**Background**
A home-appliance brand that sells online wants a round robot vacuum cleaner that also wet-mops, treats the floor with ultraviolet light and cleans the room's air as it drives. Its customers have small flats and pets. Most returns come from parcel damage, tangled hair and robots that get stuck.

**Goals**
- 30,000 a year, for a retail price near 200 euros and a factory cost near 60.
- Suction of 800 Pa; 1.5 hours on a charge at an average of 30 W.
- At least 0.25 m/s on hard floor, and over strips 5 mm high.
- Sweep dirt from 30 mm beyond its rim.
- Hold 0.25 l of dust and 75 ml of water.
- Emptying, filter changes and clearing hair from the main brush need no tools.

**Constraints**
- Pass under furniture 140 mm above the floor. Stay within 390 mm in plan, soft bristles excepted, and below 4 kg.
- Notice a touch of 5 N anywhere on the front half, over its full height. Stop at stairs. When it is lifted, all drives and the ultraviolet light go off.
- One hand lifts it without touching the dirty underside; the lifting point holds 130 N.
- Survive a drop of 0.8 m in its carton.
- Meet IEC 60335-2-2.
- Use the brand's 14.4 V, 3,350 mAh pack: 72 x 37.5 x 37.5 mm, with three contacts on one end, 7.5 mm apart.
- Use its 19 V adapter (5.5 x 2.1 mm plug) and its dock, which touches two plates under the nose, 68 mm apart, and sends a 38 kHz infrared beacon.

The maker is an appliance factory with moulding, press, machining, board and assembly lines, and nearby suppliers of castings, springs, rubber, glass, film, textiles, motors and packaging.

**Design reasoning**

## What the floor and the customer ask

I plan for 3.3 kg, or 32 N. Driving has to overcome rolling drag of about 0.05 x 32 = 1.6 N and a wet mop that presses with up to 4 N: at a friction of 0.5, 2 N. The wheels must therefore push with about 4 N. The lifting load is 130 N, four times the weight.

The pack holds 14.4 x 3.35 = 48 Wh, so 1.5 hours allows 32 W. That caps the suction motor at about 12 W.

## Where the air cleaner goes

| Question | Chosen | Alternative, and why it loses |
|---|---|---|
| Air cleaner | Second tier, 125 mm in all | Beside the dust bin: its duct covers some 236 cm², which by area alone would make the body about 382 mm across, 385 with a bumper. That barely fits, and a wider robot gets stuck between more chair legs. |
| Finding the way | Ultrasound, bumper, wheel counts | Laser turret: some 20 mm more makes 145 mm, above the limit, and the cost aim has no room for it. |
| Suction fan | In the drawer with the bin | In the chassis: the drawer would need a second air seal that parts at every emptying. |
| Lifting | Folding bow that is also the bumper's upper part | Fixed grip on the upper tier: the bumper ends at 77 mm, so a shelf edge above it would go unnoticed. |
| Wheels | Sprung arms with an upper stop | Fixed wheels: they can't follow a dip, nor tell the robot that it has been lifted. |

The lower tier has the caster and battery in front, wheels and roller near the middle, and the drawer behind. The mop tank hangs under the rear.

## Wheels that push, drop and report

Each 68 mm wheel is driven through 4 x 4 x 3.33 = 53.3:1. A 4,300 rpm motor gives 80 rpm, or 0.28 m/s. Its 2.7 mNm becomes 0.14 Nm, about 0.1 after losses. Two wheels then push with 2 x 0.1 / 0.034 = 5.9 N against the 4 N needed.

The gear case is itself the swinging arm. A long spring pulls with about 15.3 N, 38 mm above the pivot; the wheel stands 67 mm behind it. That gives 15.3 x 38 / 67 = 8.7 N at the tyre. I estimate 12 to 14.5 N of weight on each wheel, so the body stays on its stops and the roller and mop keep their height. A hanging wheel drops about 26 mm and trips a switch 2 mm before the end.

The axle runs in two bronze bushes. The front rests on a swivelling caster.

## Getting dirt into the drawer

Two side brushes turn at 150 rpm on the wheels' gear set. Their bristles reach 64 mm from hubs at (±110, −89), so they sweep 33 mm beyond the bumper. The hubs clear the floor by 5.4 mm and their screw heads by 5.2 mm, for the 5 mm strips. Each spindle's 4.8 mm square therefore reaches only 2.6 mm into its hub; 4.6 mm would put the heads at 3.2 mm. At the drive's peak of 0.12 Nm the square's corners press with 3 x 120 / (4.8² x 2.6) = 6 MPa. TPU bears that, but how far it gives when a brush jams is to be tested.

The roller is 40 mm across with its axis at 19 mm, so the floor bends its bristles by 1 mm. Its motor gives 6.5 mNm at 8,800 rpm; 8:1 makes that 1,100 rpm and 52 mNm, about 40 after losses. Two bronze bushes carry the shaft that drives one end, and a ball bearing carries the other. A snap-in guard frees the roller for cleaning.

The 54 mm suction impeller turns at 14,000 rpm. Its tip runs at π x 0.054 x 233 = 40 m/s, so ρu² is 1,900 Pa and 800 Pa needs 0.42 of it. A rubber flap shuts the bin when the air stops.

## A bumper as tall as the robot

The bumper slides 4 mm and swings about a front peg. Two sprung levers return it and break light beams. At full stroke each spring gives 1.9 N, so the bumper resists with 2 x 1.9 x 32 / 35 = 3.5 N, plus friction.

The folded bow stands on the same outline. Ribs behind its three tabs straddle horns on the bumper, so a push reaches it after 0.1 mm, and its trunnions slide in slots.

Raised, each trunnion carries 65 N. If the load sits at the wall's inner edge, 4.9 mm from the lug, a 7 mm trunnion sees 65 x 4.9 / 33.7 = 9 MPa. Post, screw and tower stand within 12 mm of each other on each side, so the load takes a short way down to the chassis.

Behind the band of 1.3 mm holes look five pairs of ultrasonic transducers and the beacon's receivers. Five infrared sensors look down: three ahead and one outside each wheel.

## Thirty thousand a year, piece by piece

This volume pays for moulds. Walls are about 2 mm with draft, and snap hooks stand beside windows so that no slide is needed behind their barbs.

| Pieces | Material | Process |
|---|---|---|
| Chassis, shells, bumper, bin, tank | ABS | Injection moulding |
| Handle, gear cases, wheel arms | PC-ABS, for drops | Injection moulding |
| Gears | Acetal against PA6 | Injection moulding |
| Impellers | Glass-filled PA6 and PBT | Injection moulding |
| Side brush hubs | TPU | Injection moulding |
| Wheel axles, caster stem | Steel C10C | Cold heading |
| Bushes | Bronze | Sintering |
| Perforated band | 0.5 mm steel | Punched, rolled, painted |
| Charging plates | Brass, nickelled | Stamping |
| Roller core | ABS | Extrusion |
| Seals, wicks, flap, cloth | Foam, felt, EPDM, fabric | Die cutting |
| Top plate, light ring | Acrylic | Laser cutting |

The cost aim decides the gearing: wheels and side brushes share their pinion and first two gears, and the second gear also serves the roller. Motors, pack, filters, bristles, sensors, lamp, screws and the roller's bearing are bought.

## Leads across moving joints

Each wheel's six-core lead hangs in a loop that takes up the arm's swing. Two spring pins feed the fan, so the drawer has no plug. One four-core lead climbs through a 14 mm hole to the upper tier, with slack to lift the top and unplug it. Motor leads are 22 or 26 AWG, sensor leads 30 AWG. A 3 A fuse and a main switch lie in the battery's supply.

## Building and opening it

The chassis takes its contacts, floor sensors and levers first, then the brush drives, roller unit, wheel modules, sonar boards and main board. The drawer slides in. The finished top, with bumper and air cleaner, is screwed on from below. Caster, battery, roller, guard, side brushes and mop follow from underneath.

The user presses a latch and pulls the drawer; its lid uncovers the dust filter. The air filter slides out under the raised handle. Battery and side brushes need a screwdriver.

## Check against the brief

One change required below is not yet in the model: it still has the drives with too high a draw.

| Target | Verdict |
|---|---|
| 30,000 a year | The processes suit it; mould cycles and assembly time per robot have to be worked out |
| 140 mm high, 390 mm in plan | Met: 125 mm; 346 x 343 mm |
| Below 4 kg | Met by estimate: 3.3 kg; to be weighed |
| 800 Pa | To be tested |
| 1.5 h at 30 W | Not met yet: 48 / 30 = 1.6 h, but labelled powers add up to 26 W before losses and electronics, so full load may draw more than 30 W: at an assumed efficiency of 70%, 26 / 0.7 = 37 W, or 1.3 h. Before release, the drives' draw must come down until the average is 30 W, with the 800 Pa kept. That is at least 37 - 30 = 7 W; which drives can give it up has to be worked out from their draw on the floor |
| 0.25 m/s | Met: 0.28 m/s |
| 5 mm strips | To be tested: the guard clears 6 mm, the soft side brush hubs 8.4 - 3 = 5.4 mm and their screw heads 8.4 - 1.4 - 1.8 = 5.2 mm, and the tank has a 30° ramp. The 20 mm caster roller climbs such an edge only with a push of √(10² - 5²) / 5 = 1.7 times its load, up to 1.7 x 8 = 14 N. That is more than the rated 5.9 N; the drives' peak of 0.4 Nm a wheel would give 24 N, but whether the tyres grip well enough must be worked out before release |
| 30 mm beyond the rim | Met: 33 mm |
| 0.25 l dust, 75 ml water | Met: about 0.29 l ahead of the fan, 84 ml |
| No tools for emptying, filters, main brush | Met |
| Touch at 5 N | 3.5 N head-on plus friction; to be tested at the flanks and high on the handle |
| Stairs; off when lifted | Sensors and switches provided; to be tested |
| Lifting at 130 N | Trunnions at 9 MPa, where PC-ABS yields at about 50; bow, screws and shell to be tested |
| Carton drop, IEC 60335-2-2 | To be tested |
| Ultraviolet light, air cleaning | Lamp, filter and blower provided; the dose on the floor at 0.28 m/s and the clean air per hour are still to be determined |
| Pack, adapter, dock | Met in size: bay 76 x 39 mm, pins 7.5 mm apart, 5.5 x 2.1 mm socket, plates 68 mm apart. 38 kHz receivers are fitted; homing through the band is to be tested |
| Cost | Not costed: parts, moulds and assembly must be priced against the 60 euros before release; shared gears, snap fits and no turret serve it |

I accept these trade-offs:
- The robot keeps no map.
- Nothing looks down behind it, so it may back only over floor that it has just crossed. This stays open: the control program must enforce it, and it is to be tried at a stair edge.
- The roller doesn't float on thick carpet.
- The bin holds the fan, so it can't be rinsed whole.
- The band is only about a quarter open, which costs ultrasonic range.
- At about 1.3 ml a minute, an estimate, the water lasts an hour, less than the battery.
- Charging at 0.5 A takes about 7 hours.
- The clear top plate stands 2 mm proud and needs padding in the carton.

design.py (build123d, millimetres) builds the pieces and their assembly, and ends with product, the parts list, where each made piece names the folder of its shop programs. Its other words: bodies: what moves as one, the first standing still; joins: how the copies of a body hold; joints: a tree, each at 0 in the pose drawn; stops: copies that meet at the end of a range; couples: gears, screws, belts and cables; followers: pushed along until they touch; rolls: how it runs on the floor; springs: their two ends; cables: drawn only; order: each copy with the way it comes from, and how far; show: about six seconds of the product at work; along: threaded on before the wire is fixed; carries: the load of its use; yearly: how many are made in a year; spec: the ratings, loads, sizes and flows of such a product; drives: what moves each axis. Part 1 of 4:

FILE: design.py
"""Round robot vacuum cleaner with an air purifier in its upper tier. The front faces -y, the robot's left side is +x."""

import math
from functools import cache

from build123d import *


# ---------------------------------------------------------------- Moulding and screws
WALL, SHELL, RIB = 2, 2.2, 1.6
DRAFT, FINE, SHUT = 1, 0.6, 4  # degrees: walls; tall ribs and posts; edges along which the halves of a mould shut on each other
ROOT, KNEE, RIB_ROOT = 1, 1.25, 0.6  # inside radii: where walls meet; behind a shoulder or an eave; at ribs behind a face that shows
RETURN_T, RETURN_W = 1.3, 0.5  # return flange behind an upright seam: thickness, least width
BIG = dict(d=2.9, length=9.5, head=5.5, high=2.4, pilot=2.3, clear=3.3, boss=6.4, deep=8.6)
SMALL = dict(d=2.2, length=6.5, head=4.2, high=1.8, pilot=1.7, clear=2.5, boss=4.8, deep=5.9)
LONG = dict(BIG, length=13)
BARB, HOOK_W, HOOK_T, CATCH_Z = 0.8, 5, 1.5, 21  # snap hooks; top of the chassis' ledges
PCB, BLEND = 1.6, 2  # boards; radius on the shoulders and eaves

# ---------------------------------------------------------------- Lower tier
BELLY, FLOOR, SEAT = 12, 14.5, 22.5  # underside, floor, tops of the bosses that carry the drives
CHASSIS_R, RIM_Z = 161, 17
BODY_R, BODY_Z, SHOULDER_Z, BODY_FRONT = 170, 19, 68, -2
DECK_LOW, DECK_TOP, DECK_R = 72.5, 74.7, 156.5
BODY_SKIN = [(BODY_R + 0.4, BODY_Z), (BODY_R - 0.2, SHOULDER_Z), (BODY_R - 7, DECK_TOP)]
BODY_ROOM = [(BODY_R + 0.4 - SHELL, BODY_Z), (BODY_R - 0.2 - SHELL, SHOULDER_Z - 1), (BODY_R - 7.9, DECK_LOW)]
TOWERS = [(s * x, y) for x, y in ((40, -129), (151.5, 10), (90, 120)) for s in (1, -1)]  # the middle pair takes the handle's load
TOWER_TOP = 63
JACK_BEARING, JACK_Z, JACK_R, JACK_HOLE = 131, 47, 165.5, 10

BUMPER_Y, BUMPER_TRAVEL, BUMPER_END = -1, 4, -6  # centre of its arc; its ends, from that centre
BUMPER_YAW, BUMPER_SWAY = 0.8, 2  # degrees about its front peg; what its flanks then move sideways
BUMPER_Z, FLANGE_LOW, FLANGE_TOP, FLANGE_R = 13, 75, 77, 143
BUMPER_SKIN = [(171.3, BUMPER_Z), (170.5, SHOULDER_Z), (161.5, FLANGE_TOP)]
BUMPER_ROOM = [(168.7, BUMPER_Z), (167.9, SHOULDER_Z - 1), (159.9, FLANGE_LOW)]
PEG_BEARINGS, PEG_R, PEG_D = (0, 70, -70), 151, 6
HORN_W, HORN_R, HORN_Z, FORKS = 22, (162.5, 165), (77.5, 81), (-8, 8)  # a short wall on the shoulder behind each of the handle's tabs, and the ribs that straddle it
BAND_R, BAND_T, BAND_LOW, BAND_TOP, BAND_END = 169.8, 0.5, 26, 62, 83
BAND_TAB, BAND_TAB_W, BAND_BEND = 4, 10, 0.5
MESH_PITCH, MESH_D, MESH_ROWS, MESH_PAIRS = 2.4, 1.3, 13, 116
SONAR_Z, WINDOW_H, OVAL = 44, 20, (27, 16)
FRONT_WINDOW, SIDE_WINDOW = (25.5, 50), (58.5, 78.5)  # bearings
SONAR_BEARINGS, SONAR_R, SONAR_Y = (0, 36, -36, 67, -67), 155, -2
SONAR_W, SONAR_H, SONAR_PITCH, SONAR_FINGER = 40, 22, 13, 13
RECEIVER, BEACON_AT = (6.8, 3, 3.2), (0, 6.4)  # infrared receiver; its place on a sonar board, where it sees the dock through the band

LEVER_AT, LEVER_Z, LEVER_H, LEVER_HUB = (27, -141), 33.5, 5, (27, 40)
LEVER_NOSE, LEVER_SPRING, LEVER_FLAG, LEVER_TAIL = 35, 32, 21, 9  # from the pivot
FLAG_EDGES = (-4.5, 0.2)  # across the arm
BUMPER_SPRING = dict(wire=0.4, outer=6, active_coils=8, free_length=21, fitted_length=14, ends="closed")
GATE_Z, GATE_HOLES = 21.5, 19  # light gate: seat, hole spacing

CASTER_Y, CASTER_WELL, CASTER_ROOF, CASTER_TOP, CASTER_EARS = -120, 38.2, 31, 43, [(19, -18), (-19, 18)]
CASTER_D, CASTER_W, CASTER_PLATE, TRAIL, FORK_D = 20, 14, 22.5, 7, CASTER_WELL - 2.6
STEM_D, STEM_TIP, STEM_GRIP, STEM_HEAD = 6, 5.5, 9, (9, 1.5)
CONTACT_AT, CONTACT_W, CONTACT_L, CONTACT_T, CONTACT_TAB, SPLAY = (34, -113), 14, 16, 0.5, (5, 7), 40
CLIFFS = [(0, -148.5, 0), (84, -121, 30), (-84, -121, 150), (150.7, -14, 90), (-150.7, -14, 90)]  # x, y, turn: three ahead, and one outside each wheel
CLIFF_L, CLIFF_W, CLIFF_Z, CLIFF_HOLE, CLIFF_EYE = 32, 10, 19, 12.5, -2.5
BAY = (-38, 38, -96, -57)  # takes a square pack of four 18650 cells
BAY_ROOF, PACK, PACK_X, POLES, POLE_Z = 53.5, (72, 37.5), -1.6, (-77.5, -70, -62.5), 40  # the thermistor's pole lies between plus and minus
DOOR_SCREWS, DOOR_SEAT = [(44.5, -68), (-44.5, -68)], 16.5
LAMP_BAY, LAMP_ROOF, LAMP_Y = (-46, 46, -49, -37), 21, -43
LAMP_SCREWS = [(51.5, LAMP_Y), (-51.5, LAMP_Y)]
ROCKER_AT, LEAD_FORK = (-68, -41), (82, 52)
MAIN = (-70, 70, -120, -32)
MAIN_Z, MAIN_POSTS = 58.5, [(s * 64, y) for y in (-115, -56) for s in (1, -1)]
PLUGS = {  # side-entry JST sockets of the main board: edge, place along it
    "front": {"right gate": -51, "sonar 1": -13.5, "cliff 1": 6, "plates": 20, "left gate": 51},
    "left": {"sonar 2": -104.7, "cliff 2": -93.7, "sonar 4": -82.7, "left brush": -72.7, "cliff 4": -64.7, "left lift": -48.3},
    "right": {"sonar 3": -104.7, "cliff 3": -93.7, "sonar 5": -82.7, "right brush": -72.7, "cliff 5": -64.7, "right lift": -48.3, "tier": -39.3},
    "rear": {"right wheel": -52, "switch": -38, "battery": -27, "lamp": -14, "socket": 10, "fan": 21, "roller": 34, "left wheel": 52}}
PLUG_Z, SONAR_PLUG, CLIFF_PLUG, ENCODER_PLUG = 62.8, -13.5, 7.5, 10.7

# ---------------------------------------------------------------- Gear sets
# A gear case has its origin on the motor's face, z along the shafts into the case.
FINE_M, COARSE_M, SHIFT, BACKLASH = 0.5, 0.8, 0.3, 0.08
PINION, WHEEL, FINAL, IDLER, ROLLER_TEETH = 12, 48, 40, 28, 24
IDLER_HUB = 8.4  # wide enough for a gate outside the thrust face
FIRST_X = FINE_M * (PINION + WHEEL) / 2
SECOND_X = 2 * FIRST_X
OUT_X = SECOND_X + COARSE_M * (PINION + FINAL) / 2
FIRST_Z, SECOND_Z, FINAL_Z = (2.8, 5.3, 9.3), (5.9, 8.9, 14.6), (9.5, 14.4)
PINION_Z, ROLLER_PINION_Z, PINION_L = 2.4, 5.3, 4
CASE_RIM, LID_TOP, LID_EAR = 15.2, 17.2, 16.4
NOSE_R, TAIL_R = 14, 19.4
PIN_D, PIN_L, LOW_PIN, HIGH_PIN = 2, 14, 1, 2.3
MOTOR_D, MOTOR_L, MOTOR_HOLES, SHAFT_D, SHAFT_FLAT = 24.4, 30.8, 17, 2, 0.7  # 370 motor face, D-cut shaft
FLAT_MOTOR, FAN_MOTOR = (32, 19.5), (28, 14)
SPINDLE_D, STUB_D, SQUARE = 7, 5, 4.8
ROLLER_BUSH, ROLLER_BUSH_Z, ROLLER_BOSS, JOURNAL_PLAY, JOURNAL_LAND = (SPINDLE_D, 10, 6), -3, 13.4, 0.15, 2.8  # bore, outside, length

WHEEL_D, WHEEL_W, HUB_D, AXLE_Y, TREADS = 68, 16, 61, 10, 30
ARM_X, ARM_SLOPE, ARM_DROP = 124, 15, 22
PIVOT, FOOT, SPRING_EYE = (-12, -24), (7, -24), (-4, 17.5)
ARM_SCREWS = [(33, 19.7), (30, -19.4), (-11.3, 11.3)]
PIVOT_D, PIVOT_BORE, PIVOT_L, PIVOT_HEAD, PIVOT_Z, LEAD_IN = 4, 4.1, 44, (5.2, 1), (-19.8, CASE_RIM), 0.4
AXLE_D, AXLE_TIP, AXLE_HEAD, AXLE_Z = 5, 4.5, 6, (-17, -8.3, 9.2, 13.4)
BUSH_D, BUSH_L, BUSH_Z = 8, 5, (-8, 4)
AXLE_BUSH = (AXLE_D, BUSH_D, BUSH_L)
COVER = [(101.8, -64.5), (140.3, -64.5), (145.3, -53), (145.3, 48), (101.8, 48)]
COVER_CORNER = 3.8
COVER_TOP, COVER_SCREWS, COVER_DOWELS, DOWEL_D = 72, [(97.3, -58), (97.3, 40), (149.8, 26)], [(132, -68.5), (97.3, 33)], 3
ANCHOR, SPRING_X = (38, 65), 138
WHEEL_SPRING = dict(wire=0.8, outer=6.5, active_coils=45, free_length=46.6, ends="hooks")  # no initial tension; 8.7 N at the tyre. Its hooks reach past the drawn ends, into the eye and round the pin
LIFT_SWITCH, LIFT_X, LIFT_STROKE, LIFT_PRESSED = (18.5, 5.3, 6.5), 96.4, 2, 1.4  # the motor presses the plunger so far at the end of the drop
ENCODER_R, ENCODER_TAB, LUGS = 11.5, 15, 18

BRUSH_AT, BRUSH_FACE, BRUSH_TURN = (110, -89), 34.4, (9, 5)
BRUSH_ARM, BRUSH_TIP, BRUSH_Z, HUB_TOP, TUFT_D, TUFT_ROOT = 33, 64, 8, 11, 3, 8
BRUSH_SCREWS, BRUSH_EARS = [(20, 18.3), (20, -18.3)], [(-10, 17), (31, -23)]
BRUSH_SQUARE, FELT_T = (11.4, 8.4), 1.2  # shoulder and end of the spindle's square; the hub's screw head ends 3.2 below it and must clear a 5 mm strip

ROLLER_Y, ROLLER_D, ROLLER_X, CORE_D, CORE_BORE = 2, 40, 71, 20, 9
BRISTLE_BITE, BLADE_BITE = 1, 0.6  # so far the floor bends them back
ROLLER_Z = ROLLER_D / 2 - BRISTLE_BITE
TUNNEL = (-80, 75, ROLLER_Y - 21, ROLLER_Y + 21)
TUNNEL_ROOF, MOUTH = 42, (-50, 50, 26, 39)
BLOCK, BLOCK_X, NOOK_X = 14, (-84, -74), -92
HOUSING_SCREWS = [(40, -26), (-40, -26), (-86.5, 17.5)]
ROLLER_CASE_X, ROLLER_FEET, FOOT_Z = 78, (-24.5, 27.5), 8.5
ROLLER_LID_SCREWS = [(-17.3, 16), (18.2, 14), (17.5, 47.3)]
GUARD, GUARD_Z, GUARD_MOUTH = (-95, 77, -30, 34), 6, 17.2
GUARD_ENDS = (-ROLLER_X - 2.5, ROLLER_X + 3.2)  # of its mouth; the roller's end float stops on the gear's shoulder, clear of the guard
GUARD_HOOKS = [(s * 71.5, y, turn) for y, turn in ((-24.6, -90), (28.6, 90)) for s in (1, -1)]

# ---------------------------------------------------------------- Drawer
PANEL_X, PANEL_R = 76, 161.8
LOUVRES, LOUVRE_Z, LOUVRE_PITCH, LOUVRE_H, LOUVRE_COUNT = [(-55, -21), (-16.5, 16.5), (21, 55)], 24, 4.6, 2.2, 7
BIN_LOW, BIN_HIGH = (-68, 68, 27, 142), (-72, 72, 27, 146)
BIN_Z, LEDGE_Z, BIN_TOP, PARTITION_Y, BIN_CORNER = 15, 43.2, 69, 71, 8
LID_HOOKS, LID_CATCH = [(73.05, 86, 180), (-73.05, 86, 0)], 56
FLAP, FLAP_TOP = (106, 22, 0.5), 45
EXHAUST, DRAWER_TRAVEL = (-52, 52, 23, 37), 145
FAN_Y, FAN_FACE, FAN_D, FAN_BLADES, EYE_D, IMPELLER_BACK = 103, 31.5, 54, 9, 24, 4.6
FAN_COVER_Z, FILTER_Z, FILTER = 44.2, (50, 61), (-67, 67, 72, 141)
SCROLL_SCREWS, FAN_SCREWS = [(-36, 11), (-29, -24), (28, -24)], [(55, FAN_Y), (-55, FAN_Y)]
PADS, PAD_D, PAD_HEAD = [(95, 24), (104, 31)], 4, (7, 0.6)  # y, z of the fan's contacts: neither pad passes the other's pin
POGO_D, POGO_COLLAR, POGO_Z = 4, 5, (2.7, 3.7, 5.7, 8)  # from a contact pin's tip: both faces of its collar, the end of its barrel and of its tail
LATCH_X, LATCH_Z, LATCH_TRAVEL, LATCH_Y, LATCH_SHELF = 25, 61, 2.5, 155, 56
LEG_Y, LEG_Z, LEG_PLAY = (BIN_HIGH[3] + 0.3, BIN_HIGH[3] + 6.3), 46, 0.6  # the latch's two legs slide on the bin's rear wall
THUMB_X, THUMB_R, THUMB_Z, THUMB_ROOM = 20, 173, (67, 69.4), 1  # the latch's ledge stands clear of the upper tier and, pressed, of the panel
PULL_X, PULL_Y, PULL_Z, FINGER_ROOM = 25, (163.5, 165.5), 14.8, (-28, 28, 148, 175)  # grip under the rear panel
LATCH_SPRING = dict(wire=0.6, outer=7, active_coils=6, free_length=19, fitted_length=14, ends="closed")

TANK_R, TANK_Y, TANK_Z, TANK_TOP, TANK_WALL = 146, 54, 4.5, 11, 1.5
CLOTH_T, CLOTH_Z, RAMP_X, RAMP_RUN, RAMP_SLOPE = 4, 3, 131, 9, 30  # the mop's pile when free, and when squeezed between tank and floor
TANK_HOOKS = [(126, 85, 34), (-126, 85, 146), (104, 111, 47), (-104, 111, 133)]
TANK_PEGS = [(110, 70), (-110, 70)]  # they keep the barbs over their ledges when the mop drags
FILLER, FILLER_D, VENT, WICKS, WICK_D = (0, 125), 10, (0, 100), [(x, 66) for x in (-80, -40, 0, 40, 80)], 5

# ---------------------------------------------------------------- Upper tier
TRAY_Z, TRAY_TOP, TRAY_R = 77.3, 79.3, (156, 166.8)
TOP, EAVE_Z, SKIRT_Z, RING_R = 123, 116.5, 76, 144.5
TIER_SKIN = [(169.5, SKIRT_Z), (169, EAVE_Z), (163.5, TOP)]
TIER_ROOM = [(167.3, SKIRT_Z), (166.8, EAVE_Z - 0.8), (162.5, TOP - SHELL)]
VENT_R, VENT_W, VENT_PITCH, VENT_GAP = (136.5, 142), 3, 2.5, (-40, -29)
NOTCHES = (124, 177, 230)
TIER_POSTS, TIER_POST_TOP = [(s * x, y) for x, y in ((82, -102), TOWERS[2], (80, 98)) for s in (1, -1)], 111
TRAY_SCREWS = [(s * x, y) for x, y in ((71, -114), (150.5, 22), (89, 108)) for s in (1, -1)]  # each beside a post and a tower
RISER, RISER_D = (-80, -20), 14  # cable way between the tiers
HOOD_R, HOOD_Z, HOOD_EYE, HOOD_STEP, HOOD_X = 62, 95, 62, -88, 62.5
HOOD_SCREWS = [(s * 38, t * 38) for s in (1, -1) for t in (1, -1)]
AIR_FILTER = (-60, 60, -126, -104, 108)
BLOWER_D, BLOWER_BLADES, BLOWER_Z, BLOWER_BACK = 96, 17, (98, 110.5), 1.5

HANDLE_Z, HANDLE_R, HANDLE_Y, HANDLE_END, HANDLE_SWING = 82, 147, -2, -7, 90  # radius and centre of its inner edge leave room for the bumper's stroke
HANDLE_SKIN = [(171.3, HANDLE_Z), (170.8, EAVE_Z), (165, TOP), (144, TOP)]
HANDLE_ROOM = [(168.8, HANDLE_Z), (168.3, EAVE_Z - 1), (163.9, TOP - 2.5), (144, TOP - 2.5)]
TAB_BEARINGS, TAB_W, TAB_Z, TAB_R = (0, 60, -60), 27, 74, 172.3
HINGE_Y, HINGE_Z, TRUNNION_D, TRUNNION_X, HANDLE_STOPS, LIP_Z = -16, 114.5, 7, (137.5, 146.4), (152, 158.5), 111

PLATE_R, PLATE_T, FILM_T, LIGHT_RING = 136.5, 1.5, 0.5, (76, 116)
RING_BORE = 52  # the ring's lamps shine into this edge, and their light has mixed before it reaches the window
KEYS, KEY, STROKE = [(s * x, y) for x, y in ((48.5, -85), (26.7, -85), (26.7, -107)) for s in (1, -1)], (15, 13), 1.4
POWER_Y, POWER_D, DIGITS, DIGIT_Y, EYE_Y, IR_D = -106, 21, (-5.5, 5.5), -84, -125, 5
BARS, BAR_Y, BAR_SLOPE = [(24, 34.5), (40, 50.5), (56, 66.5)], 80, 0.54
TOUCH = [(12, -130), (40, -119), (64, -96), (70, -60), (70, 84)]  # half outline
TOUCH_Z, RECESS_Z, GUIDE_Z, CELL_GAP, CELL_WALL = 117.5, 115, 121, 0.3, 1.2
TOUCH_SCREWS = [(s * x, y) for x, y in ((58, -62), (14, -119), (60, 44)) for s in (1, -1)]
ELECTRODES = [*KEYS, (0, POWER_Y + 4)]
GUIDE_FEET, GUIDE_PEGS = [(0, 0), (0, 72), (64, 20), (-64, 20)], [(50, -72), (-50, -72)]
TOUCH_WINDOW, TOUCH_PLUGS = (-68, -54, -38, -4), {"tier": (-61, -28), "blower": (-61, -12)}


# ================================================================ Sketches and features
def sin(a):
    return math.sin(math.radians(a))


def cos(a):
    return math.cos(math.radians(a))


def tan(a):
    return math.tan(math.radians(a))


def polar(r, bearing, y=0):
    """A point at a bearing from the front, counted toward +x."""
    return r * sin(bearing), y - r * cos(bearing)


def step(point, length, angle):
    return point[0] + length * cos(angle), point[1] + length * sin(angle)


def grown(box, by):
    return box[0] - by, box[1] + by, box[2] - by, box[3] + by


def both(spots):
    return [(s * x, y) for x, y in spots for s in (1, -1)]


def disc(d, *spots):
    with BuildSketch() as sketch:
        with Locations(*(spots or [(0, 0)])):
            Circle(d / 2)
    return sketch.sketch


def poly(*points, r=0, only=None):
    """An outline; r rounds its corners, or `only` these."""
    area = sum(a[0] * b[1] - a[1] * b[0] for a, b in zip(points, points[1:] + points[:1]))
    with BuildSketch() as sketch:
        Polygon(*(points if area > 0 else points[::-1]), align=None)
        if r:
            fillet([v for v in sketch.vertices() if not only or any(math.dist((v.X, v.Y), p) < 0.01 for p in only)], r)
    return sketch.sketch


def rect(x0, x1, y0, y1, r=0):
    return poly((x0, y0), (x1, y0), (x1, y1), (x0, y1), r=r)


def oblong(w, h, at=(0, 0), turn=0, r=0):
    return Pos(*at) * Rot(0, 0, turn) * rect(-w / 2, w / 2, -h / 2, h / 2, r)


def bar(a, b, w):
    return oblong(math.dist(a, b), w, ((a[0] + b[0]) / 2, (a[1] + b[1]) / 2), math.degrees(math.atan2(b[1] - a[1], b[0] - a[0])))


def hull(*circles, by=0):
    """A belt round circles (x, y, r), given anticlockwise."""
    circles = [(x, y, r + by) for x, y, r in circles]
    pairs = list(zip(circles, circles[1:] + circles[:1]))
    normals = [math.degrees(math.atan2(b[1] - a[1], b[0] - a[0]) - math.acos((a[2] - b[2]) / math.dist(a[:2], b[:2]))) for a, b in pairs]
    with BuildSketch() as sketch:
        with BuildLine():
            for k, (a, b) in enumerate(pairs):
                Line(step(a, a[2], normals[k]), step(b, b[2], normals[k]))
                CenterArc(a[:2], a[2], normals[k - 1], (normals[k] - normals[k - 1]) % 360)
        make_face()
    return sketch.sketch


def slot_down(d, at, end, draft=DRAFT):
    """A round seat that opens downward, with draft."""
    (x, y), r = at, d / 2
    wide = r + (y - end) * tan(draft)
    return disc(d, at) + poly((x - r, y), (x - wide, end), (x + wide, end), (x + r, y))


def inset(sketch, by):
    with BuildSketch() as smaller:
        add(sketch)
        offset(amount=-by, kind=Kind.INTERSECTION)
    return smaller.sketch


def wedge(first, last, y=0):
    return poly((0, y), *(polar(260, first + (last - first) * k / 4, y) for k in range(5)))


def prism(sketch, z0, z1, taper=DRAFT, on=Plane.XY):
    """The sketch lies at z0 and narrows toward z1 by the taper."""
    solids = []
    for face in [f for s in (sketch if isinstance(sketch, list) else [sketch]) for f in s.faces()]:
        solid = Solid.extrude(Pos(0, 0, z0) * face, (0, 0, z1 - z0))
        if taper:
            sides = [f for f in solid.faces() if abs(f.normal_at().Z) < 0.5]
            solid = solid.draft(sides, Plane((0, 0, z0), z_dir=(0, 0, z1 - z0)), taper)
        solids.append(on.location * solid)
    return solids


def pad(sketch, z0, z1, taper=DRAFT, on=Plane.XY):
    add(prism(sketch, z0, z1, taper, on))


def pocket(sketch, z0, z1, taper=DRAFT, on=Plane.XY):
    add(prism(sketch, z0, z1, taper, on), mode=Mode.SUBTRACT)


def level(shape, z):
    """The edges that lie at one height."""
    return [e for e in shape.edges() if all(abs((e @ t).Z - z) < 1e-3 for t in (0, 0.5, 1))]


def rounded(sketch, z0, z1, taper=DRAFT, r=ROOT):
    """A prism whose far edge is rounded: the room in a cup, or its outside."""
    return [solid.fillet(r, level(solid, z1)) for solid in prism(sketch, z0, z1, taper)]


def footed(sketch, z0, z1, taper, floor, r=ROOT):
    """Walls that are rounded into the face at `floor`; their soles lie inside it."""
    way, walls = math.copysign(1, z0 + z1 - 2 * floor), []
    for wall in prism(sketch, z0, z1, taper):
        foot = wall.split(Plane.XY.offset(floor), keep=Keep.TOP if way > 0 else Keep.BOTTOM).solid()
        outline = Pos(0, 0, -floor) * foot.faces().sort_by(Axis.Z)[0 if way > 0 else -1]
        sole = prism(inset(outline, -r - 0.2), floor - way * 0.3, floor, 0)[0]
        whole = foot.fuse(sole).clean()
        walls.append(whole.fillet(r, [e for e in level(whole, floor) if foot.distance_to(e @ 0.5) < 0.01]))
    return walls


def spun(*profile, at=(0, 0), blends=(), r=BLEND):
    """A profile of (radius, z) turned about an upright axis; the seam lies at the rear. blends: the corners that are rounded."""
    return Pos(*at) * Solid.revolve((Plane.YZ * poly(*profile, r=r if blends else 0, only=blends)).face(), 360, Axis.Z)


def filled(profile, at=(0, 0), blends=(), r=BLEND):
    return spun((0, profile[0][1]), *profile, (0, profile[-1][1]), at=at, blends=blends, r=r)


def shell_room(room, at=(0, 0)):
    """The room in a round shell, rounded at both ends of its shoulder."""
    return filled(room[:3], at, room[1:3], KNEE)


def inside_returns(room, at=(0, 0)):
    """A shell's room within its return flanges, which widen upward so that the mould shuts along their edges at an angle."""
    (r, low), top = room[0], room[-1][1]
    return shell_room(room, at) & filled([(r - RETURN_W, low), (r - RETURN_W - (top - low) * tan(SHUT), top)], at)


def return_flanges(room, strips, at=(0, 0)):
    ring = filled([(r + 1, z) for r, z in room[:3]], at) - inside_returns(room, at)
    return [ring & strip for strip in strips]


def countersunk(d, mouth, end, at=(0, 0), lead=LEAD_IN):
    """A straight bore with a lead-in."""
    return filled([(d / 2 + lead, mouth), (d / 2, mouth + math.copysign(lead, end - mouth)), (d / 2, end)], at)


def bosses(spots, root, top, screw, deep=None):
    """Screw bosses, each with its pilot hole and lead-in."""
    pad(disc(screw["boss"], *spots), top, root, -FINE)
    pilots(spots, top, math.copysign(deep or screw["deep"], root - top), screw)


def pilots(spots, mouth, depth, screw):
    r, lead, taper = screw["pilot"] / 2, math.copysign(0.3, depth), abs(depth) * sin(FINE)
    add([filled([(r + 0.3, mouth), (r + 0.02, mouth + lead), (r + 0.02 - taper, mouth + depth)], at) for at in spots], mode=Mode.SUBTRACT)


def wells(spots, face, root, top):
    """Hollow towers; a screw comes up inside each and bears under its top."""
    pad(disc(10, *spots), top, root, -FINE)
    pocket(disc(6.6, *spots), top - WALL, face, -FINE)
    pocket(disc(BIG["clear"], *spots), top, top - WALL, 0)


def posts(spots, face, root, top):
    """Tall screw posts, cored from below."""
    neck = top - BIG["deep"]
    pad(disc(8, *spots), neck, root, -FINE)
    bosses(spots, neck, top, BIG)
    pocket(disc(4.6, *spots), neck - WALL, face, -FINE)


def hook_place(x, y, turn):
    return Plane((x, y, 0), x_dir=(cos(turn), sin(turn), 0))


def hook_taper(face, catch):
    """An arm narrows toward its barb, and the window before it with it."""
    end = catch + math.copysign(4, catch - face)
    return prism(rect(-4, BARB + 0.6, -HOOK_W / 2 + 0.4, HOOK_W / 2 - 0.4), end, face, -SHUT)[0]


def hook_windows(places, face, catch=CATCH_Z):
    end = catch + math.copysign(BARB - 0.15, catch - face)
    window = prism(rect(-0.15, 4, -HOOK_W, HOOK_W), face, end, 0)[0] & hook_taper(face, catch)
    return [hook_place(*p).location * window for p in places]


def hooks(places, face, catch=CATCH_Z):
    """Snap arms on a plate whose far side is `face`, each beside a window. The barb goes in at 25 degrees and lets go at 45."""
    way = math.copysign(1, catch - face)
    root, tip = face + way, [(0, -0.15), (BARB, BARB - 0.15), (BARB, 1.1), (-0.2, 3.2), (-HOOK_T, 3.2)]
    arm = poly((-HOOK_T - 0.35, root), (-0.15, root), *[(x, catch + way * z) for x, z in tip])
    blank = prism(arm, -HOOK_W, HOOK_W, 0, Plane.XZ)[0] & hook_taper(face, catch)
    add(hook_windows(places, face, catch), mode=Mode.SUBTRACT)
    add([hook_place(*p).location * blank for p in places])


def ledges(places, root, catch):
    pad([hook_place(*p).location * rect(0.08, 2, -HOOK_W / 2 - 0.2, HOOK_W / 2 + 0.2) for p in places], root, catch, FINE)


def teeth(module, count, shift, first):
    """Involute spur teeth of 20 degrees; one stands at the angle `first`."""
    involute = lambda a: math.tan(a) - a
    pitch, press = module * count / 2, math.radians(20)
    base, tip, root = pitch * math.cos(press), pitch + module * (1 + shift), pitch - module * (1.25 - shift)
    half = lambda r: math.degrees((math.pi / 2 + 2 * shift * math.tan(press) - BACKLASH) / count + involute(press) - involute(math.acos(min(base / r, 1))))
    flank, edges = [max(base, root), (max(base, root) + tip) / 2, tip], []
    for k in range(count):
        at = lambda r, side, k=k: step((0, 0), r, first + 360 * k / count + side * half(r))
        edges += [Edge.make_three_point_arc(*(at(r, side) for r in flank)) for side in (-1, 1)]
        edges += [Edge.make_line(at(tip, -1), at(tip, 1)), Edge.make_line(at(root, 1), at(root, -1, k + 1))]
        edges += [Edge.make_line(at(root, side), at(base, side)) for side in (-1, 1) if base > root]
    face = Face(Wire.combine(edges)[0])
    return face if face.normal_at().Z > 0 else -face


def blades(count, inner, outer, sweep, thick):
    """Backward-curved fan blades."""
    with BuildSketch() as blade:
        with BuildLine() as line:
            spine = ThreePointArc((inner, 0), step((0, 0), (inner + outer) / 2, -sweep * 0.58), step((0, 0), outer, -sweep), mode=Mode.PRIVATE)
            sides = [[spine @ t + (spine % t).rotate(Axis.Z, 90) * (s * thick / 2) for t in (0, 0.5, 1)] for s in (1, -1)]
            for side in sides:
                ThreePointArc(*side)
            for k in (0, 2):
                Line(sides[0][k], sides[1][k])
        make_face()
    return [Rot(0, 0, 360 * k / count) * blade.sketch for k in range(count)]


# ================================================================ Places that follow from the sizes
SIDES = {"left": 1, "right": -1}
MOTOR_Y, MOTOR_Z = step((AXLE_Y, WHEEL_D / 2), OUT_X, 180 - ARM_SLOPE)
ARMS = [Plane((s * ARM_X, MOTOR_Y, MOTOR_Z), x_dir=(0, cos(ARM_SLOPE), -sin(ARM_SLOPE)), z_dir=(s, 0, 0)) for s in (1, -1)]
BRUSHES = [Plane((s * (BRUSH_AT[0] - OUT_X), BRUSH_AT[1], BRUSH_FACE), x_dir=(s, 0, 0), z_dir=(0, 0, -1)) for s in (1, -1)]
ROLLER = Plane((ROLLER_CASE_X, ROLLER_Y, ROLLER_Z), x_dir=(0, 1, 0), z_dir=(1, 0, 0))
ALONG_Y = Plane((0, 0, 0), x_dir=(-1, 0, 0), z_dir=(0, 1, 0))
TRAIN_ANGLES = (-15, 240, 270)  # roller drive: motor to second gear, to idler, to roller
IDLER_AT = step((0, 0), -COARSE_M * (IDLER + ROLLER_TEETH) / 2, TRAIN_ANGLES[2])
SECOND_AT = step(IDLER_AT, -COARSE_M * (PINION + IDLER) / 2, TRAIN_ANGLES[1])
ROLLER_MOTOR_AT = step(SECOND_AT, -FIRST_X, TRAIN_ANGLES[0])
IN_LINE = [(0, 0, NOSE_R), (OUT_X, 0, TAIL_R)]
FOLDED = [(0, 0, 13.4), (*SECOND_AT, 15), (*ROLLER_MOTOR_AT, NOSE_R)]


def on_arm(point):
    """(y, z) of a point of the wheel arm."""
    return tuple(ARMS[0].from_local_coords(point))[1:]


def dropped(point):
    """The same with the arm at the end of its drop."""
    (y, z), (pivot_y, pivot_z) = on_arm(point), on_arm(PIVOT)
    return step((pivot_y, pivot_z), math.dist(point, PIVOT), math.degrees(math.atan2(z - pivot_z, y - pivot_y)) - ARM_DROP)


PIVOT_AT, EYE_AT, FOOT_DOWN, MOTOR_DOWN = on_arm(PIVOT), on_arm(SPRING_EYE), dropped(FOOT), dropped((0, 0))
SPRING_ENDS = (EYE_AT[0] + 3, ANCHOR[0] - PIVOT_D / 2)
WHEEL_SPRING["fitted_length"] = round(SPRING_ENDS[1] - SPRING_ENDS[0], 2)
BAY_Y = (BAY[2] + BAY[3]) / 2
LIFT_Y, LIFT_Z = MOTOR_DOWN[0], MOTOR_DOWN[1] - MOTOR_D / 2 - 1  # the switch trips 2 mm before the end of the wheel's 25.6 mm drop
LIFT_HOOKS = [(s * LIFT_X, LIFT_Y - t * (LIFT_SWITCH[0] / 2 + 0.08), t * 90) for s in (1, -1) for t in (1, -1)]
POLE_SEAT = PACK_X - PACK[0] / 2 - POGO_Z[1]
CASTER_SCREWS = [(x, CASTER_Y + y) for x, y in CASTER_EARS]
PEGS = [polar(PEG_R, b, BUMPER_Y) for b in PEG_BEARINGS]
GATE_AT = (LEVER_AT[0] + LEVER_FLAG, LEVER_AT[1] + 1)
GATE_SCREWS = both([(GATE_AT[0] + s * GATE_HOLES / 2, GATE_AT[1]) for s in (1, -1)])
BRUSH_MOUNTS = both([tuple(BRUSHES[0].from_local_coords(p))[:2] for p in BRUSH_EARS])
STUB_END = FINAL_Z[1] + 0.2 + BUSH_L
SPRING_Z = LEVER_Z + 1.5
ROLLER_MOUNTS = [(ROLLER_CASE_X + FOOT_Z, ROLLER_Y + y) for y in ROLLER_FEET]
CLIFF_SCREWS, CLIFF_PEGS = ([step((x, y), s * CLIFF_HOLE, turn) for x, y, turn in CLIFFS] for s in (-1, 1))
SONARS = [Plane((*polar(SONAR_R, b, SONAR_Y), SONAR_Z), x_dir=(math.copysign(1, b) * cos(b), abs(sin(b)), 0), z_dir=(*polar(1, b), 0)) for b in SONAR_BEARINGS]
PADS_AT = [Plane((BIN_LOW[1] - (LEDGE_Z - WALL - z) * sin(FINE), y, z), x_dir=(0, 1, 0), z_dir=(1, 0, 0)).location for y, z in PADS]
POLES_AT = [Plane((PACK_X - PACK[0] / 2, y, POLE_Z), x_dir=(0, 1, 0), z_dir=(-1, 0, 0)).location for y in POLES]
JACK = Plane((0, 0, JACK_Z), x_dir=(cos(JACK_BEARING), sin(JACK_BEARING), 0), z_dir=(*polar(1, JACK_BEARING), 0))


# ================================================================ Chassis and skin of the lower tier
def door_ears(gap):
    return [hull((x, y, 4.6), (x * 0.8, y, 4.6), by=gap) for x, y in DOOR_SCREWS]


def cover_room():
    return inset(poly(*COVER, r=COVER_CORNER), WALL)


def drawer_way():
    return prism(rect(BIN_LOW[0] - 0.6, BIN_LOW[1] + 0.6, 130, 180), FLOOR, SEAT + 2, -DRAFT)


def pole_grooves():
    """Open to the battery's bay; a contact pin's collar bears on the back of each and under its roof."""
    return prism([rect(POLE_SEAT, BAY[0] + 1, y - POGO_COLLAR / 2 - 0.03, y + POGO_COLLAR / 2 + 0.03) for y in POLES], POLE_Z + POGO_COLLAR / 2 + 0.03, BELLY, -FINE)


def pole_slots():
    """A contact pin's barrel lies in each."""
    half = POGO_D / 2 * (1 - tan(SHUT)) + 0.03
    return prism([rect(POLE_SEAT - WALL - 1, POLE_SEAT + 0.05, y - half, y + half) for y in POLES], POLE_Z - POGO_D / 2, POLE_Z + 5, -SHUT)


@cache
def make_chassis():
    well = poly(*COVER, r=COVER_CORNER) - cover_room()
    wheel_wells = [well, mirror(well, Plane.YZ)]
    lever_x, lever_y = LEVER_AT
    with BuildPart() as chassis:
        # Dish, with a ledge for the body shell and a way out for the drawer
        slope = [(CHASSIS_R - 2.1, RIM_Z + 1), (CHASSIS_R - 5.6, FLOOR)]
        add(spun((0, BELLY), (CHASSIS_R - 5, BELLY), (CHASSIS_R, RIM_Z), (CHASSIS_R - 0.1, SEAT), (CHASSIS_R - 2, SEAT), *slope, (0, FLOOR), blends=slope, r=KNEE))
        under, over = (CHASSIS_R + 0.3, RIM_Z), (CHASSIS_R - 0.1, BODY_Z)
        ledge = spun((CHASSIS_R - 2.5, RIM_Z - 2), under, (BODY_R - 0.5, RIM_Z), (BODY_R - 0.5, BODY_Z), over, (CHASSIS_R - 0.4, SEAT - 1), (CHASSIS_R - 1, SEAT - 1), blends=[under, over], r=ROOT + 0.3)
        add([ledge & side for side in prism([rect(s * (PANEL_X + 0.5), s * 180, BODY_FRONT, 180) for s in (1, -1)], BELLY, SEAT, 0)])
        add(drawer_way(), mode=Mode.SUBTRACT)
        pocket(rect(*FINGER_ROOM, 6), BELLY, FLOOR, 0)
        # Bays that open downward: battery and lamp
        for outline, top, draft in ((rect(*grown(BAY, WALL + 0.5), 5), BAY_ROOF + WALL, FINE), (rect(*grown(LAMP_BAY, WALL), 4), LAMP_ROOF + WALL, DRAFT)):
            add([bay.fillet(BLEND, level(bay, top)) for bay in footed(outline, BELLY + 1, top, draft, FLOOR)])
        pad(rect(POLE_SEAT - WALL, BAY[0], POLES[0] - 4.5, POLES[2] + 4.5), POLE_Z + 4.5, BELLY + 1, -FINE)
        pad(door_ears(WALL + 0.2), BELLY + 1, DOOR_SEAT + WALL)
        pad(disc(BIG["boss"], *DOOR_SCREWS), DOOR_SEAT + BIG["deep"] + 1.5, DOOR_SEAT, -FINE)
        add(rounded(rect(*grown(BAY, 0.5), 3), BELLY, BAY_ROOF, FINE), mode=Mode.SUBTRACT)
        fins = [poly((BAY_Y + s * 20.5, 16), (BAY_Y + s * (PACK[1] / 2 + 0.2), 25), (BAY_Y + s * (PACK[1] / 2 - 0.1), BAY_ROOF), (BAY_Y + s * 20.5, BAY_ROOF)) for s in (1, -1)]
        add([fin & rib for fin in prism(fins, -30, 30, 0, Plane.YZ) for rib in prism([oblong(1.8, 50, (x, BAY_Y)) for x in (-22, 22)], BAY_ROOF, BELLY, FINE)])
        end = PACK_X + PACK[0] / 2
        stop = prism(poly((BAY[1] + 1, 16), (end + 0.45, 25), (end + 0.1, BAY_ROOF), (BAY[1] + 1, BAY_ROOF)), -BAY[3], -BAY[2], 0, Plane.XZ)[0]
        add([stop & rib for rib in prism([oblong(12, 1.8, (BAY[1], BAY_Y + y)) for y in (-8, 8)], BAY_ROOF, BELLY, FINE)])
        add(rounded(rect(*LAMP_BAY, 2), BELLY, LAMP_ROOF), mode=Mode.SUBTRACT)
        pocket(door_ears(0.2), BELLY, DOOR_SEAT)
        pilots(DOOR_SCREWS, DOOR_SEAT, BIG["deep"], BIG)
        pocket(disc(3, *both([(LAMP_BAY[1] - 5, LAMP_Y)])), LAMP_ROOF, LAMP_ROOF + WALL, 0)
        add(pole_grooves() + pole_slots(), mode=Mode.SUBTRACT)
        pad(disc(SMALL["boss"], *LAMP_SCREWS, *CASTER_SCREWS), BELLY + 7.5, BELLY + 1, -FINE)
        pilots(LAMP_SCREWS + CASTER_SCREWS, BELLY, SMALL["deep"], SMALL)
        # Wheel wells, with the pads on which the arms' feet land
        add(footed(wheel_wells, SEAT, FLOOR, -FINE, FLOOR))
        pad([oblong(16, 3, at) for at in both([(ARM_X + 8, FOOT_DOWN[0])])], FOOT_DOWN[1] - 1.2, FLOOR - 1, 0)
        pocket([rect(s * 105, s * 143, -31, 45.5, 2) for s in (1, -1)], BELLY, FLOOR + ROOT, 0)
        # Dowels of the wheel covers; saddles and hooks of the lift switches
        pad(disc(5, *both(COVER_DOWELS)), SEAT, FLOOR, -FINE)
        add([filled([(DOWEL_D / 2, SEAT), (DOWEL_D / 2, SEAT + WALL), (DOWEL_D / 2 - 0.6, SEAT + WALL + 1.2)], at) for at in both(COVER_DOWELS)])
        pad([oblong(LIFT_SWITCH[1] + 2.8, RIB, at) for at in both([(LIFT_X, LIFT_Y + y) for y in (-2.5, 2.5)])], LIFT_Z - 2.5, FLOOR, -FINE)
        pocket([oblong(LIFT_SWITCH[1] + 0.1, 10, at) for at in both([(LIFT_X, LIFT_Y)])], LIFT_Z - LIFT_SWITCH[2], LIFT_Z, -2)
        hooks(LIFT_HOOKS, BELLY, LIFT_Z)
        # Seats of the drives
        pocket([disc(2 * TAIL_R + 1.2, at) + bar(at, [1.2 * v for v in at], 18) for at in both([BRUSH_AT])], RIM_Z, SEAT + 1, -DRAFT)
        bosses([*both(COVER_SCREWS), *HOUSING_SCREWS, *ROLLER_MOUNTS], FLOOR, SEAT, BIG)
        pad(disc(7, *BRUSH_MOUNTS), BRUSH_FACE - LID_TOP, FLOOR, 0)
        pilots(BRUSH_MOUNTS, BRUSH_FACE - LID_TOP, BELLY - BRUSH_FACE + LID_TOP, SMALL)
        mouth = rect(*TUNNEL) + rect(NOOK_X, 0, ROLLER_Y - BLOCK / 2 - 0.3, ROLLER_Y + BLOCK / 2 + 0.3) + rect(0, ROLLER_CASE_X + LID_TOP + 1.5, ROLLER_Y - 14.5, ROLLER_Y + 14.5)
        mouth += rect(0, ROLLER_CASE_X + STUB_END + WALL + 0.5, ROLLER_Y - 6.5, ROLLER_Y + 6.5)
        pocket([mouth, disc(11.6, *both([BRUSH_AT]))], BELLY, FLOOR, 0)
        # Drawer bay: rails, end stops, side walls, seats for the fan's contacts
        pad([rect(x - 1, x + 1, BIN_LOW[2] + 4, 146) for x in (-50, 50)], FLOOR, BIN_Z, 0)
        pad([rect(s * 58, s * 66, TUNNEL[3] + WALL + 0.3, BIN_LOW[2] + 0.15) for s in (1, -1)], FLOOR, FLOOR + 3, 0)
        add(footed([rect(s * BIN_LOW[1], s * (BIN_LOW[1] + SHELL), 36, 135) for s in (1, -1)], FLOOR, 38, FINE, FLOOR))
        pad([poly((s * 69.5, y - 0.9), (s * 80, y - 0.9), (s * 80, y + 0.9), (s * 69.5, y + 0.9)) for s in (1, -1) for y in (58, 82, 128)], FLOOR, 30, FINE)
        for (y, z), at in zip(PADS, PADS_AT):
            front, back, end, _ = (at.position.X + along for along in POGO_Z)
            pad(rect(BIN_LOW[1] + 1, end - 0.3, y - 4.6, y + 4.6), z + 3.5, FLOOR, -FINE)
            pocket(rect(BIN_LOW[1] - 3, end + 1, y - POGO_D / 2 - 0.03, y + POGO_D / 2 + 0.03), z - POGO_D / 2, 39, -FINE)
            pocket(rect(front - 0.05, back, y - POGO_COLLAR / 2 - 0.1, y + POGO_COLLAR / 2 + 0.1), z - POGO_COLLAR / 2 - 0.1, 39, -FINE)
        # Towers and posts; a fork holds the two leads that run past the bin
        pad(oblong(10, 2.8, LEAD_FORK), FLOOR, DECK_LOW - 0.5, FINE)
        pocket(oblong(3.4, 4, LEAD_FORK), 64, DECK_LOW, -FINE)
        pad([rect(s * (COVER[2][0] - 1), s * TOWERS[2][0], TOWERS[2][1] - 3.5, TOWERS[2][1] + 3.5) for s in (1, -1)], SEAT, FLOOR, -FINE)
        pad([rect(s * (lever_x + 1.6), s * TOWERS[0][0], lever_y + LEVER_TAIL - 1, lever_y + LEVER_TAIL + 1) for s in (1, -1)], LEVER_Z + LEVER_H, FLOOR, -FINE)  # the levers' tails rest here until the bumper is on
        wells(TOWERS, BELLY, FLOOR, TOWER_TOP)
        posts(MAIN_POSTS, BELLY, FLOOR, MAIN_Z)
        # Slotted posts for the sonar boards
        feet = [Pos(0, SONAR_Y) * Rot(0, 0, b) * Pos(0, -SONAR_R - PCB / 2) for b in SONAR_BEARINGS]
        pad([at * oblong(4, 5.4, (s * (SONAR_W / 2 + 0.2), 0)) for at in feet for s in (1, -1)], RIM_Z, SONAR_Z + 5, FINE)
        pad([at * oblong(4, 4, (s * (SONAR_W / 2 + 0.2), 0.7)) for at in feet for s in (1, -1)], RIM_Z, FLOOR, 0)
        pocket([at * oblong(SONAR_W + 0.2, PCB + 0.1) for at in feet], SONAR_Z - SONAR_H / 2, SONAR_Z + 6, -FINE)
        # Bumper levers: posts, light gates, spring seats
        pad(disc(8, *both([LEVER_AT])), LEVER_HUB[0], FLOOR, -FINE)
        pad(disc(5.6, *both([LEVER_AT])), LEVER_HUB[0], LEVER_HUB[1] + 0.3, FINE)
        pilots(both([LEVER_AT]), LEVER_HUB[1] + 0.3, -BIG["length"], BIG)
        pocket(disc(4.2, *both([LEVER_AT])), LEVER_HUB[0] - WALL, BELLY, -FINE)
        bosses(GATE_SCREWS, FLOOR, GATE_Z, BIG, 7.2)
        seat = lever_y + 1.5 + BUMPER_SPRING["fitted_length"]
        cradle = rect(-5, 5, seat - 3.5, seat + 1.8) - rect(-3.2, 3.2, seat - 5, seat - 0.2)
        pad([Pos(s * (lever_x + LEVER_SPRING), 0) * cradle for s in (1, -1)], FLOOR, LEVER_Z + 7, FINE)
        pad([Pos(s * (lever_x + LEVER_SPRING), 0) * rect(-0.8, 0.8, seat - 3.2, seat + 1) for s in (1, -1)], SPRING_Z - BUMPER_SPRING["outer"] / 2 - 0.1, FLOOR, -FINE)
        # Cliff boards
        bosses(CLIFF_SCREWS, FLOOR, CLIFF_Z, SMALL, 5.5)
        pad(disc(4, *CLIFF_PEGS), CLIFF_Z, FLOOR, -FINE)
        pad(disc(2, *CLIFF_PEGS), CLIFF_Z, CLIFF_Z + 2.2, 0)
        pocket([oblong(11, 6.6, step((x, y), CLIFF_EYE, turn), turn, 1) for x, y, turn in CLIFFS], BELLY, FLOOR + 0.5, 0)
        # Bracket of the charging socket
        turn = Rot(0, 0, JACK_BEARING)
        pad([turn * rect(-10, 10, -JACK_R, -JACK_R + 2.4)], RIM_Z, JACK_Z + 6, FINE)
        pad([turn * rect(x - 1, x + 1, -JACK_R + 1.5, -JACK_R + 12) for x in (-9, 9)], RIM_Z, JACK_Z - 9, FINE)
        pad([turn * rect(x - 1, x + 1, -JACK_R + 7, -JACK_R + 12) for x in (-9, 9)], RIM_Z, FLOOR, 0)
        pocket(disc(8.2) + poly((-4.1, 0), (4.1, 0), (4.3, 8), (-4.3, 8)), JACK_R - 4, JACK_R + 1, 0, JACK)
        # Windows in the floor: caster, rocker switch (19 x 13 panel cut-out), plate tabs, the tank's pegs, snap hooks
        tabs = [oblong(1.2, CONTACT_TAB[0] + 0.4, at) for at in both([(CONTACT_AT[0] + s * (CONTACT_W / 2 - 0.55), CONTACT_AT[1]) for s in (1, -1)])]
        catches = [hook_place(*p).location * rect(-HOOK_T - 1.1, 0.08, -HOOK_W / 2 - 0.7, HOOK_W / 2 + 0.7) for p in GUARD_HOOKS + TANK_HOOKS]
        ledges(GUARD_HOOKS + TANK_HOOKS, FLOOR, CATCH_Z)
        pocket([disc(CASTER_WELL + 4, (0, CASTER_Y)), oblong(12.9, 19.2, ROCKER_AT), *tabs, disc(DOWEL_D + 0.2, *TANK_PEGS), *catches], BELLY, FLOOR, 0)
    return chassis.part


def body_front(by=0):
    return prism(rect(-200, 200, -200, BODY_FRONT + by), BODY_Z, DECK_TOP, -FINE)[0]


def jack_hole():
    return prism(disc(JACK_HOLE), JACK_R + 0.5, BODY_R + 2, -DRAFT, JACK)


def drawer_opening(by=0):
    mouth = prism(rect(-PANEL_X - 0.3 - by, PANEL_X + 0.3 + by, 100, 200), BODY_Z, DECK_TOP, -FINE)[0]
    return mouth - prism(disc(2 * PANEL_R - 0.8), BODY_Z, DECK_TOP, 0)[0]


@cache
def make_body_shell():
    with BuildPart() as shell:
        add(filled(BODY_SKIN, blends=BODY_SKIN[1:2]))
        add(shell_room(BODY_ROOM), mode=Mode.SUBTRACT)
        add(return_flanges(BODY_ROOM, [body_front(RETURN_T), drawer_opening(RETURN_T)]))
        add(body_front(), mode=Mode.SUBTRACT)
        pad(disc(2 * DECK_R) & rect(-200, 200, -200, 0), DECK_LOW, DECK_TOP, 0)
        # Opening for the drawer, slot for its latch, hole for the charging plug
        add(drawer_opening(), mode=Mode.SUBTRACT)
        pocket([rect(-7, 7, LATCH_Y - 5, LATCH_Y + 1.2), disc(RISER_D, RISER), disc(BIG["clear"], *TRAY_SCREWS)], DECK_LOW, DECK_TOP, 0)
        add(jack_hole(), mode=Mode.SUBTRACT)
        # Bosses, fingers over the sonar boards and ribs over the drawer
        pad([bar((s * TOWERS[0][0], TOWERS[0][1]), (s * (TRAY_SCREWS[0][0] + 9), TRAY_SCREWS[0][1] - 4), RIB) for s in (1, -1)], DECK_LOW, DECK_LOW - 6, FINE)
        bosses(TOWERS, DECK_LOW, TOWER_TOP, BIG)
        fingers = [Pos(0, SONAR_Y) * Rot(0, 0, b) * oblong(2, 7, (-math.copysign(SONAR_FINGER, b), -SONAR_R + 1.9)) for b in SONAR_BEARINGS]
        pad(fingers, DECK_LOW, SONAR_Z + SONAR_H / 2 + 0.1, FINE)
        pad([rect(x - 0.8, x + 0.8, 30, 144) for x in (-55, 55)], DECK_LOW, BIN_TOP + WALL + 0.25, 0)
        # Pegs that guide the bumper, and rings on which the upper tier stands
        rings = [disc(PEG_D, *PEGS) - disc(3, *PEGS), disc(7, *TRAY_SCREWS) - disc(BIG["clear"], *TRAY_SCREWS), disc(RISER_D + 3, RISER) - disc(RISER_D, RISER)]
        pad([*rings, (disc(2 * DECK_R) - disc(2 * (DECK_R - 1.2))) & rect(-200, 200, 4, 140)], DECK_TOP, TRAY_Z, 0)
        pad(disc(5), DECK_TOP, TRAY_Z, -DRAFT)
    return shell.part

def bumper_windows():
    """Front windows, then the left and the right side window."""
    low, high, inside = SONAR_Z - WINDOW_H / 2, SONAR_Z + WINDOW_H / 2, prism(disc(2 * BAND_R - 6), 0, 80, 0)
    (x0, _), (x1, _) = (polar(BAND_R, b) for b in FRONT_WINDOW)
    (_, y0), (_, y1), (_, tab) = (polar(BAND_R, b) for b in (*SIDE_WINDOW, BAND_END - 0.3))
    oval = oblong(*OVAL, (0, SONAR_Z), r=OVAL[1] / 2 - 0.5)
    front = prism([oval, rect(x0, x1, low, high, 1), rect(-x1, -x0, low, high, 1)], 173, 95, FINE, Plane.XZ)
    sides = [prism([rect(y0, y1, low, high, 1), oblong(2, BAND_TAB_W + 0.6, (tab, SONAR_Z))], s * 173, s * 135, FINE, Plane.YZ) for s in (1, -1)]
    return [[w.cut(*inside).solid() for w in group] for group in (front, *sides)]


def band_recess():
    return prism(rect(-260, 260, -260, polar(BAND_R, BAND_END)[1]) - disc(2 * BAND_R), BAND_LOW, BAND_TOP, 0)


def bumper_ends(by=0):
    return prism(rect(-200, 200, BUMPER_END + 0.3 - by, 200), BUMPER_Z, FLANGE_TOP, -FINE)


@cache
def make_bumper():
    with BuildPart() as bumper:
        add(spun(*BUMPER_SKIN, (FLANGE_R, FLANGE_TOP), (FLANGE_R, BUMPER_Z), blends=BUMPER_SKIN[1:2]))
        add(shell_room(BUMPER_ROOM), mode=Mode.SUBTRACT)
        add(return_flanges(BUMPER_ROOM, bumper_ends(RETURN_T)))
        add(bumper_ends() + band_recess(), mode=Mode.SUBTRACT)
        add(sum(bumper_windows(), []), mode=Mode.SUBTRACT)
        # It slides and swings on the front peg; the flank pegs only end its stroke, so that each side gives by itself
        (_, front), *flanks = [(x, y - BUMPER_Y - BUMPER_TRAVEL / 2) for x, y in PEGS]
        slots = [oblong(PEG_D + 2 * BUMPER_SWAY, PEG_D + BUMPER_TRAVEL, at, r=PEG_D / 2 - 0.2) for at in flanks]
        pocket([oblong(PEG_D + 0.4, PEG_D + BUMPER_TRAVEL + 0.6, (0, front), r=PEG_D / 2), *slots], FLANGE_LOW, FLANGE_TOP, 0)
        # Horns: whatever meets the folded handle presses the bumper through them; their slopes draw the handle into place as it folds
        (back, face), (knee, top) = HORN_R, HORN_Z
        horn = spun((face + 0.08, DECK_LOW), (face, knee), (back + 1.4, top), (back + 0.5, top), (back, knee + 1.5), (back - 0.08, FLANGE_LOW - 0.5))
        for b in TAB_BEARINGS:  # the front one is cut short, to let the air filter pass
            add(horn & prism(Rot(0, 0, b) * oblong(HORN_W, 20, (0, -face)), top if b else knee + 1, SHOULDER_Z, -DRAFT)[0])
    return bumper.part


BAND_H = BAND_TOP - BAND_LOW - 0.4
BAND_ARC = BAND_END - 0.5  # the rolled part, each side of the middle
MESH_STEP = math.degrees(MESH_PITCH * sin(60) / (BAND_R + BAND_T / 2))


def mesh_column(k):
    """Heights of the holes in one column of the band, from its middle."""
    return [(row - (MESH_ROWS - 1 + k % 2) / 2) * MESH_PITCH for row in range(MESH_ROWS + k % 2)]


@cache
def make_band():
    ring, edge = disc(2 * (BAND_R + BAND_T)) - disc(2 * BAND_R), MESH_PAIRS * MESH_STEP
    strip = lambda first, last: prism(ring & wedge(first, last), -BAND_H / 2, BAND_H / 2, 0)
    with BuildPart() as pair:  # two columns of holes
        add(strip(0, 2 * MESH_STEP))
        for k in (0, 1):
            pocket(disc(MESH_D, *[(0, z) for z in mesh_column(k)]), BAND_R - 1, BAND_R + 2, 0, Plane.XZ.rotated((0, 0, (k + 0.5) * MESH_STEP)))
    with BuildPart() as end:  # plain end with its tab
        add(strip(edge, BAND_ARC))
        knee = (0, -BAND_R + BAND_BEND)
        tab = (disc(2 * (BAND_BEND + BAND_T), knee) - disc(2 * BAND_BEND, knee)) & rect(0, 5, -200, knee[1])
        pad(Rot(0, 0, BAND_ARC) * (tab + rect(BAND_BEND, BAND_BEND + BAND_T, knee[1], knee[1] + BAND_TAB)), -BAND_TAB_W / 2, BAND_TAB_W / 2, 0)
    seam = lambda f, bearing: f.geom_type == GeomType.PLANE and abs(math.degrees(math.atan2(f.center().X, -f.center().Y)) - bearing) < 1e-4 and f.area > BAND_H * BAND_T / 2
    middle = [f for f in pair.faces() if not seam(f, 0) and not seam(f, 2 * MESH_STEP)]
    ends = [f for f in end.faces() if not seam(f, edge)]
    faces = [Rot(0, 0, 2 * k * MESH_STEP - edge) * f for k in range(MESH_PAIRS) for f in middle]
    return Solid(Shell([*faces, *ends, *(Rot(0, 180, 0) * f for f in ends)]))


@cache
def make_left_lever():
    wall = BUMPER_ROOM[0][0] + (BUMPER_ROOM[1][0] - BUMPER_ROOM[0][0]) * (LEVER_Z + LEVER_H - BUMPER_Z) / (SHOULDER_Z - 1 - BUMPER_Z)
    nose = BUMPER_Y - math.sqrt((wall - 1.5) ** 2 - (LEVER_AT[0] + LEVER_NOSE) ** 2) - LEVER_AT[1]
    with BuildPart() as lever:
        pad(disc(9.5), LEVER_Z, LEVER_HUB[0])
        pad(disc(9.5), LEVER_Z, LEVER_HUB[1])
        pad([rect(2, LEVER_NOSE + 1.5, -1.5, 1.5), hull((LEVER_NOSE, 0, 1.5), (LEVER_NOSE, nose, 1.5)), bar((14, -0.5), (LEVER_NOSE, nose + 4), RIB)], LEVER_Z, LEVER_Z + LEVER_H, FINE)
        pad(rect(-1.5, 1.5, 2, LEVER_TAIL + 1.5), LEVER_Z, LEVER_Z + LEVER_H, FINE)
        top = LEVER_Z + LEVER_H
        pocket(poly((nose - 2, top - 2), (nose + 0.2, top + 0.2), (nose - 2, top + 0.2)), LEVER_NOSE - 2, LEVER_NOSE + 2, 0, Plane.YZ)  # lead-in for the bumper's lower edge
        pad(rect(LEVER_SPRING - 1.4, LEVER_SPRING + 1.4, 0, 5), LEVER_Z, LEVER_Z + 3, 0)
        pad(rect(LEVER_FLAG - 0.7, LEVER_FLAG + 0.7, *FLAG_EDGES), LEVER_Z, GATE_Z + 5, FINE)  # the flag is black, to stop infrared; it stands clear of the beam, and a hit on the flank takes it well past
        pocket(disc(5.9), *LEVER_HUB, 0)
    return lever.part


def other_hand(part, about):
    with BuildPart() as piece:
        add(mirror(part, about, mode=Mode.PRIVATE))
    return piece.part


@cache
def make_right_lever():
    return other_hand(make_left_lever(), Plane.YZ)


def coil(spring):
    with BuildPart() as tube:
        pad(disc(spring["outer"]) - disc(spring["outer"] - 2 * spring["wire"]), 0, spring["fitted_length"], 0)
    return tube.part


def make_bumper_spring():
    return coil(BUMPER_SPRING)


def make_wheel_spring():
    return coil(WHEEL_SPRING)


def make_latch_spring():
    return coil(LATCH_SPRING)


# ================================================================ Underside
def caster_hole(s):
    return prism(disc(2.94, (TRAIL, CASTER_D / 2)), s * 5, s * 12, 0, Plane.YZ)


@cache
def make_caster_socket():
    low, roof = BELLY - WALL, CASTER_ROOF + WALL
    with BuildPart() as socket:
        pad([disc(CASTER_WELL + 8.4), hull(*[(x, y, 3.6) for x, y in CASTER_EARS])], low, BELLY, 0)
        pad(disc(CASTER_WELL + 3.7), BELLY, roof)
        pad(disc(STEM_D + 4.6), CASTER_TOP, roof, -DRAFT)
        pad([oblong(30, 1.4, turn=turn) for turn in (45, 135)], roof, CASTER_TOP - 3)
        pocket(disc(CASTER_WELL), low, CASTER_ROOF)
        pocket(disc(STEM_D + 0.4), CASTER_ROOF, CASTER_TOP, FINE)
        pocket(disc(SMALL["clear"], *CASTER_EARS), low, BELLY, 0)
    return socket.part
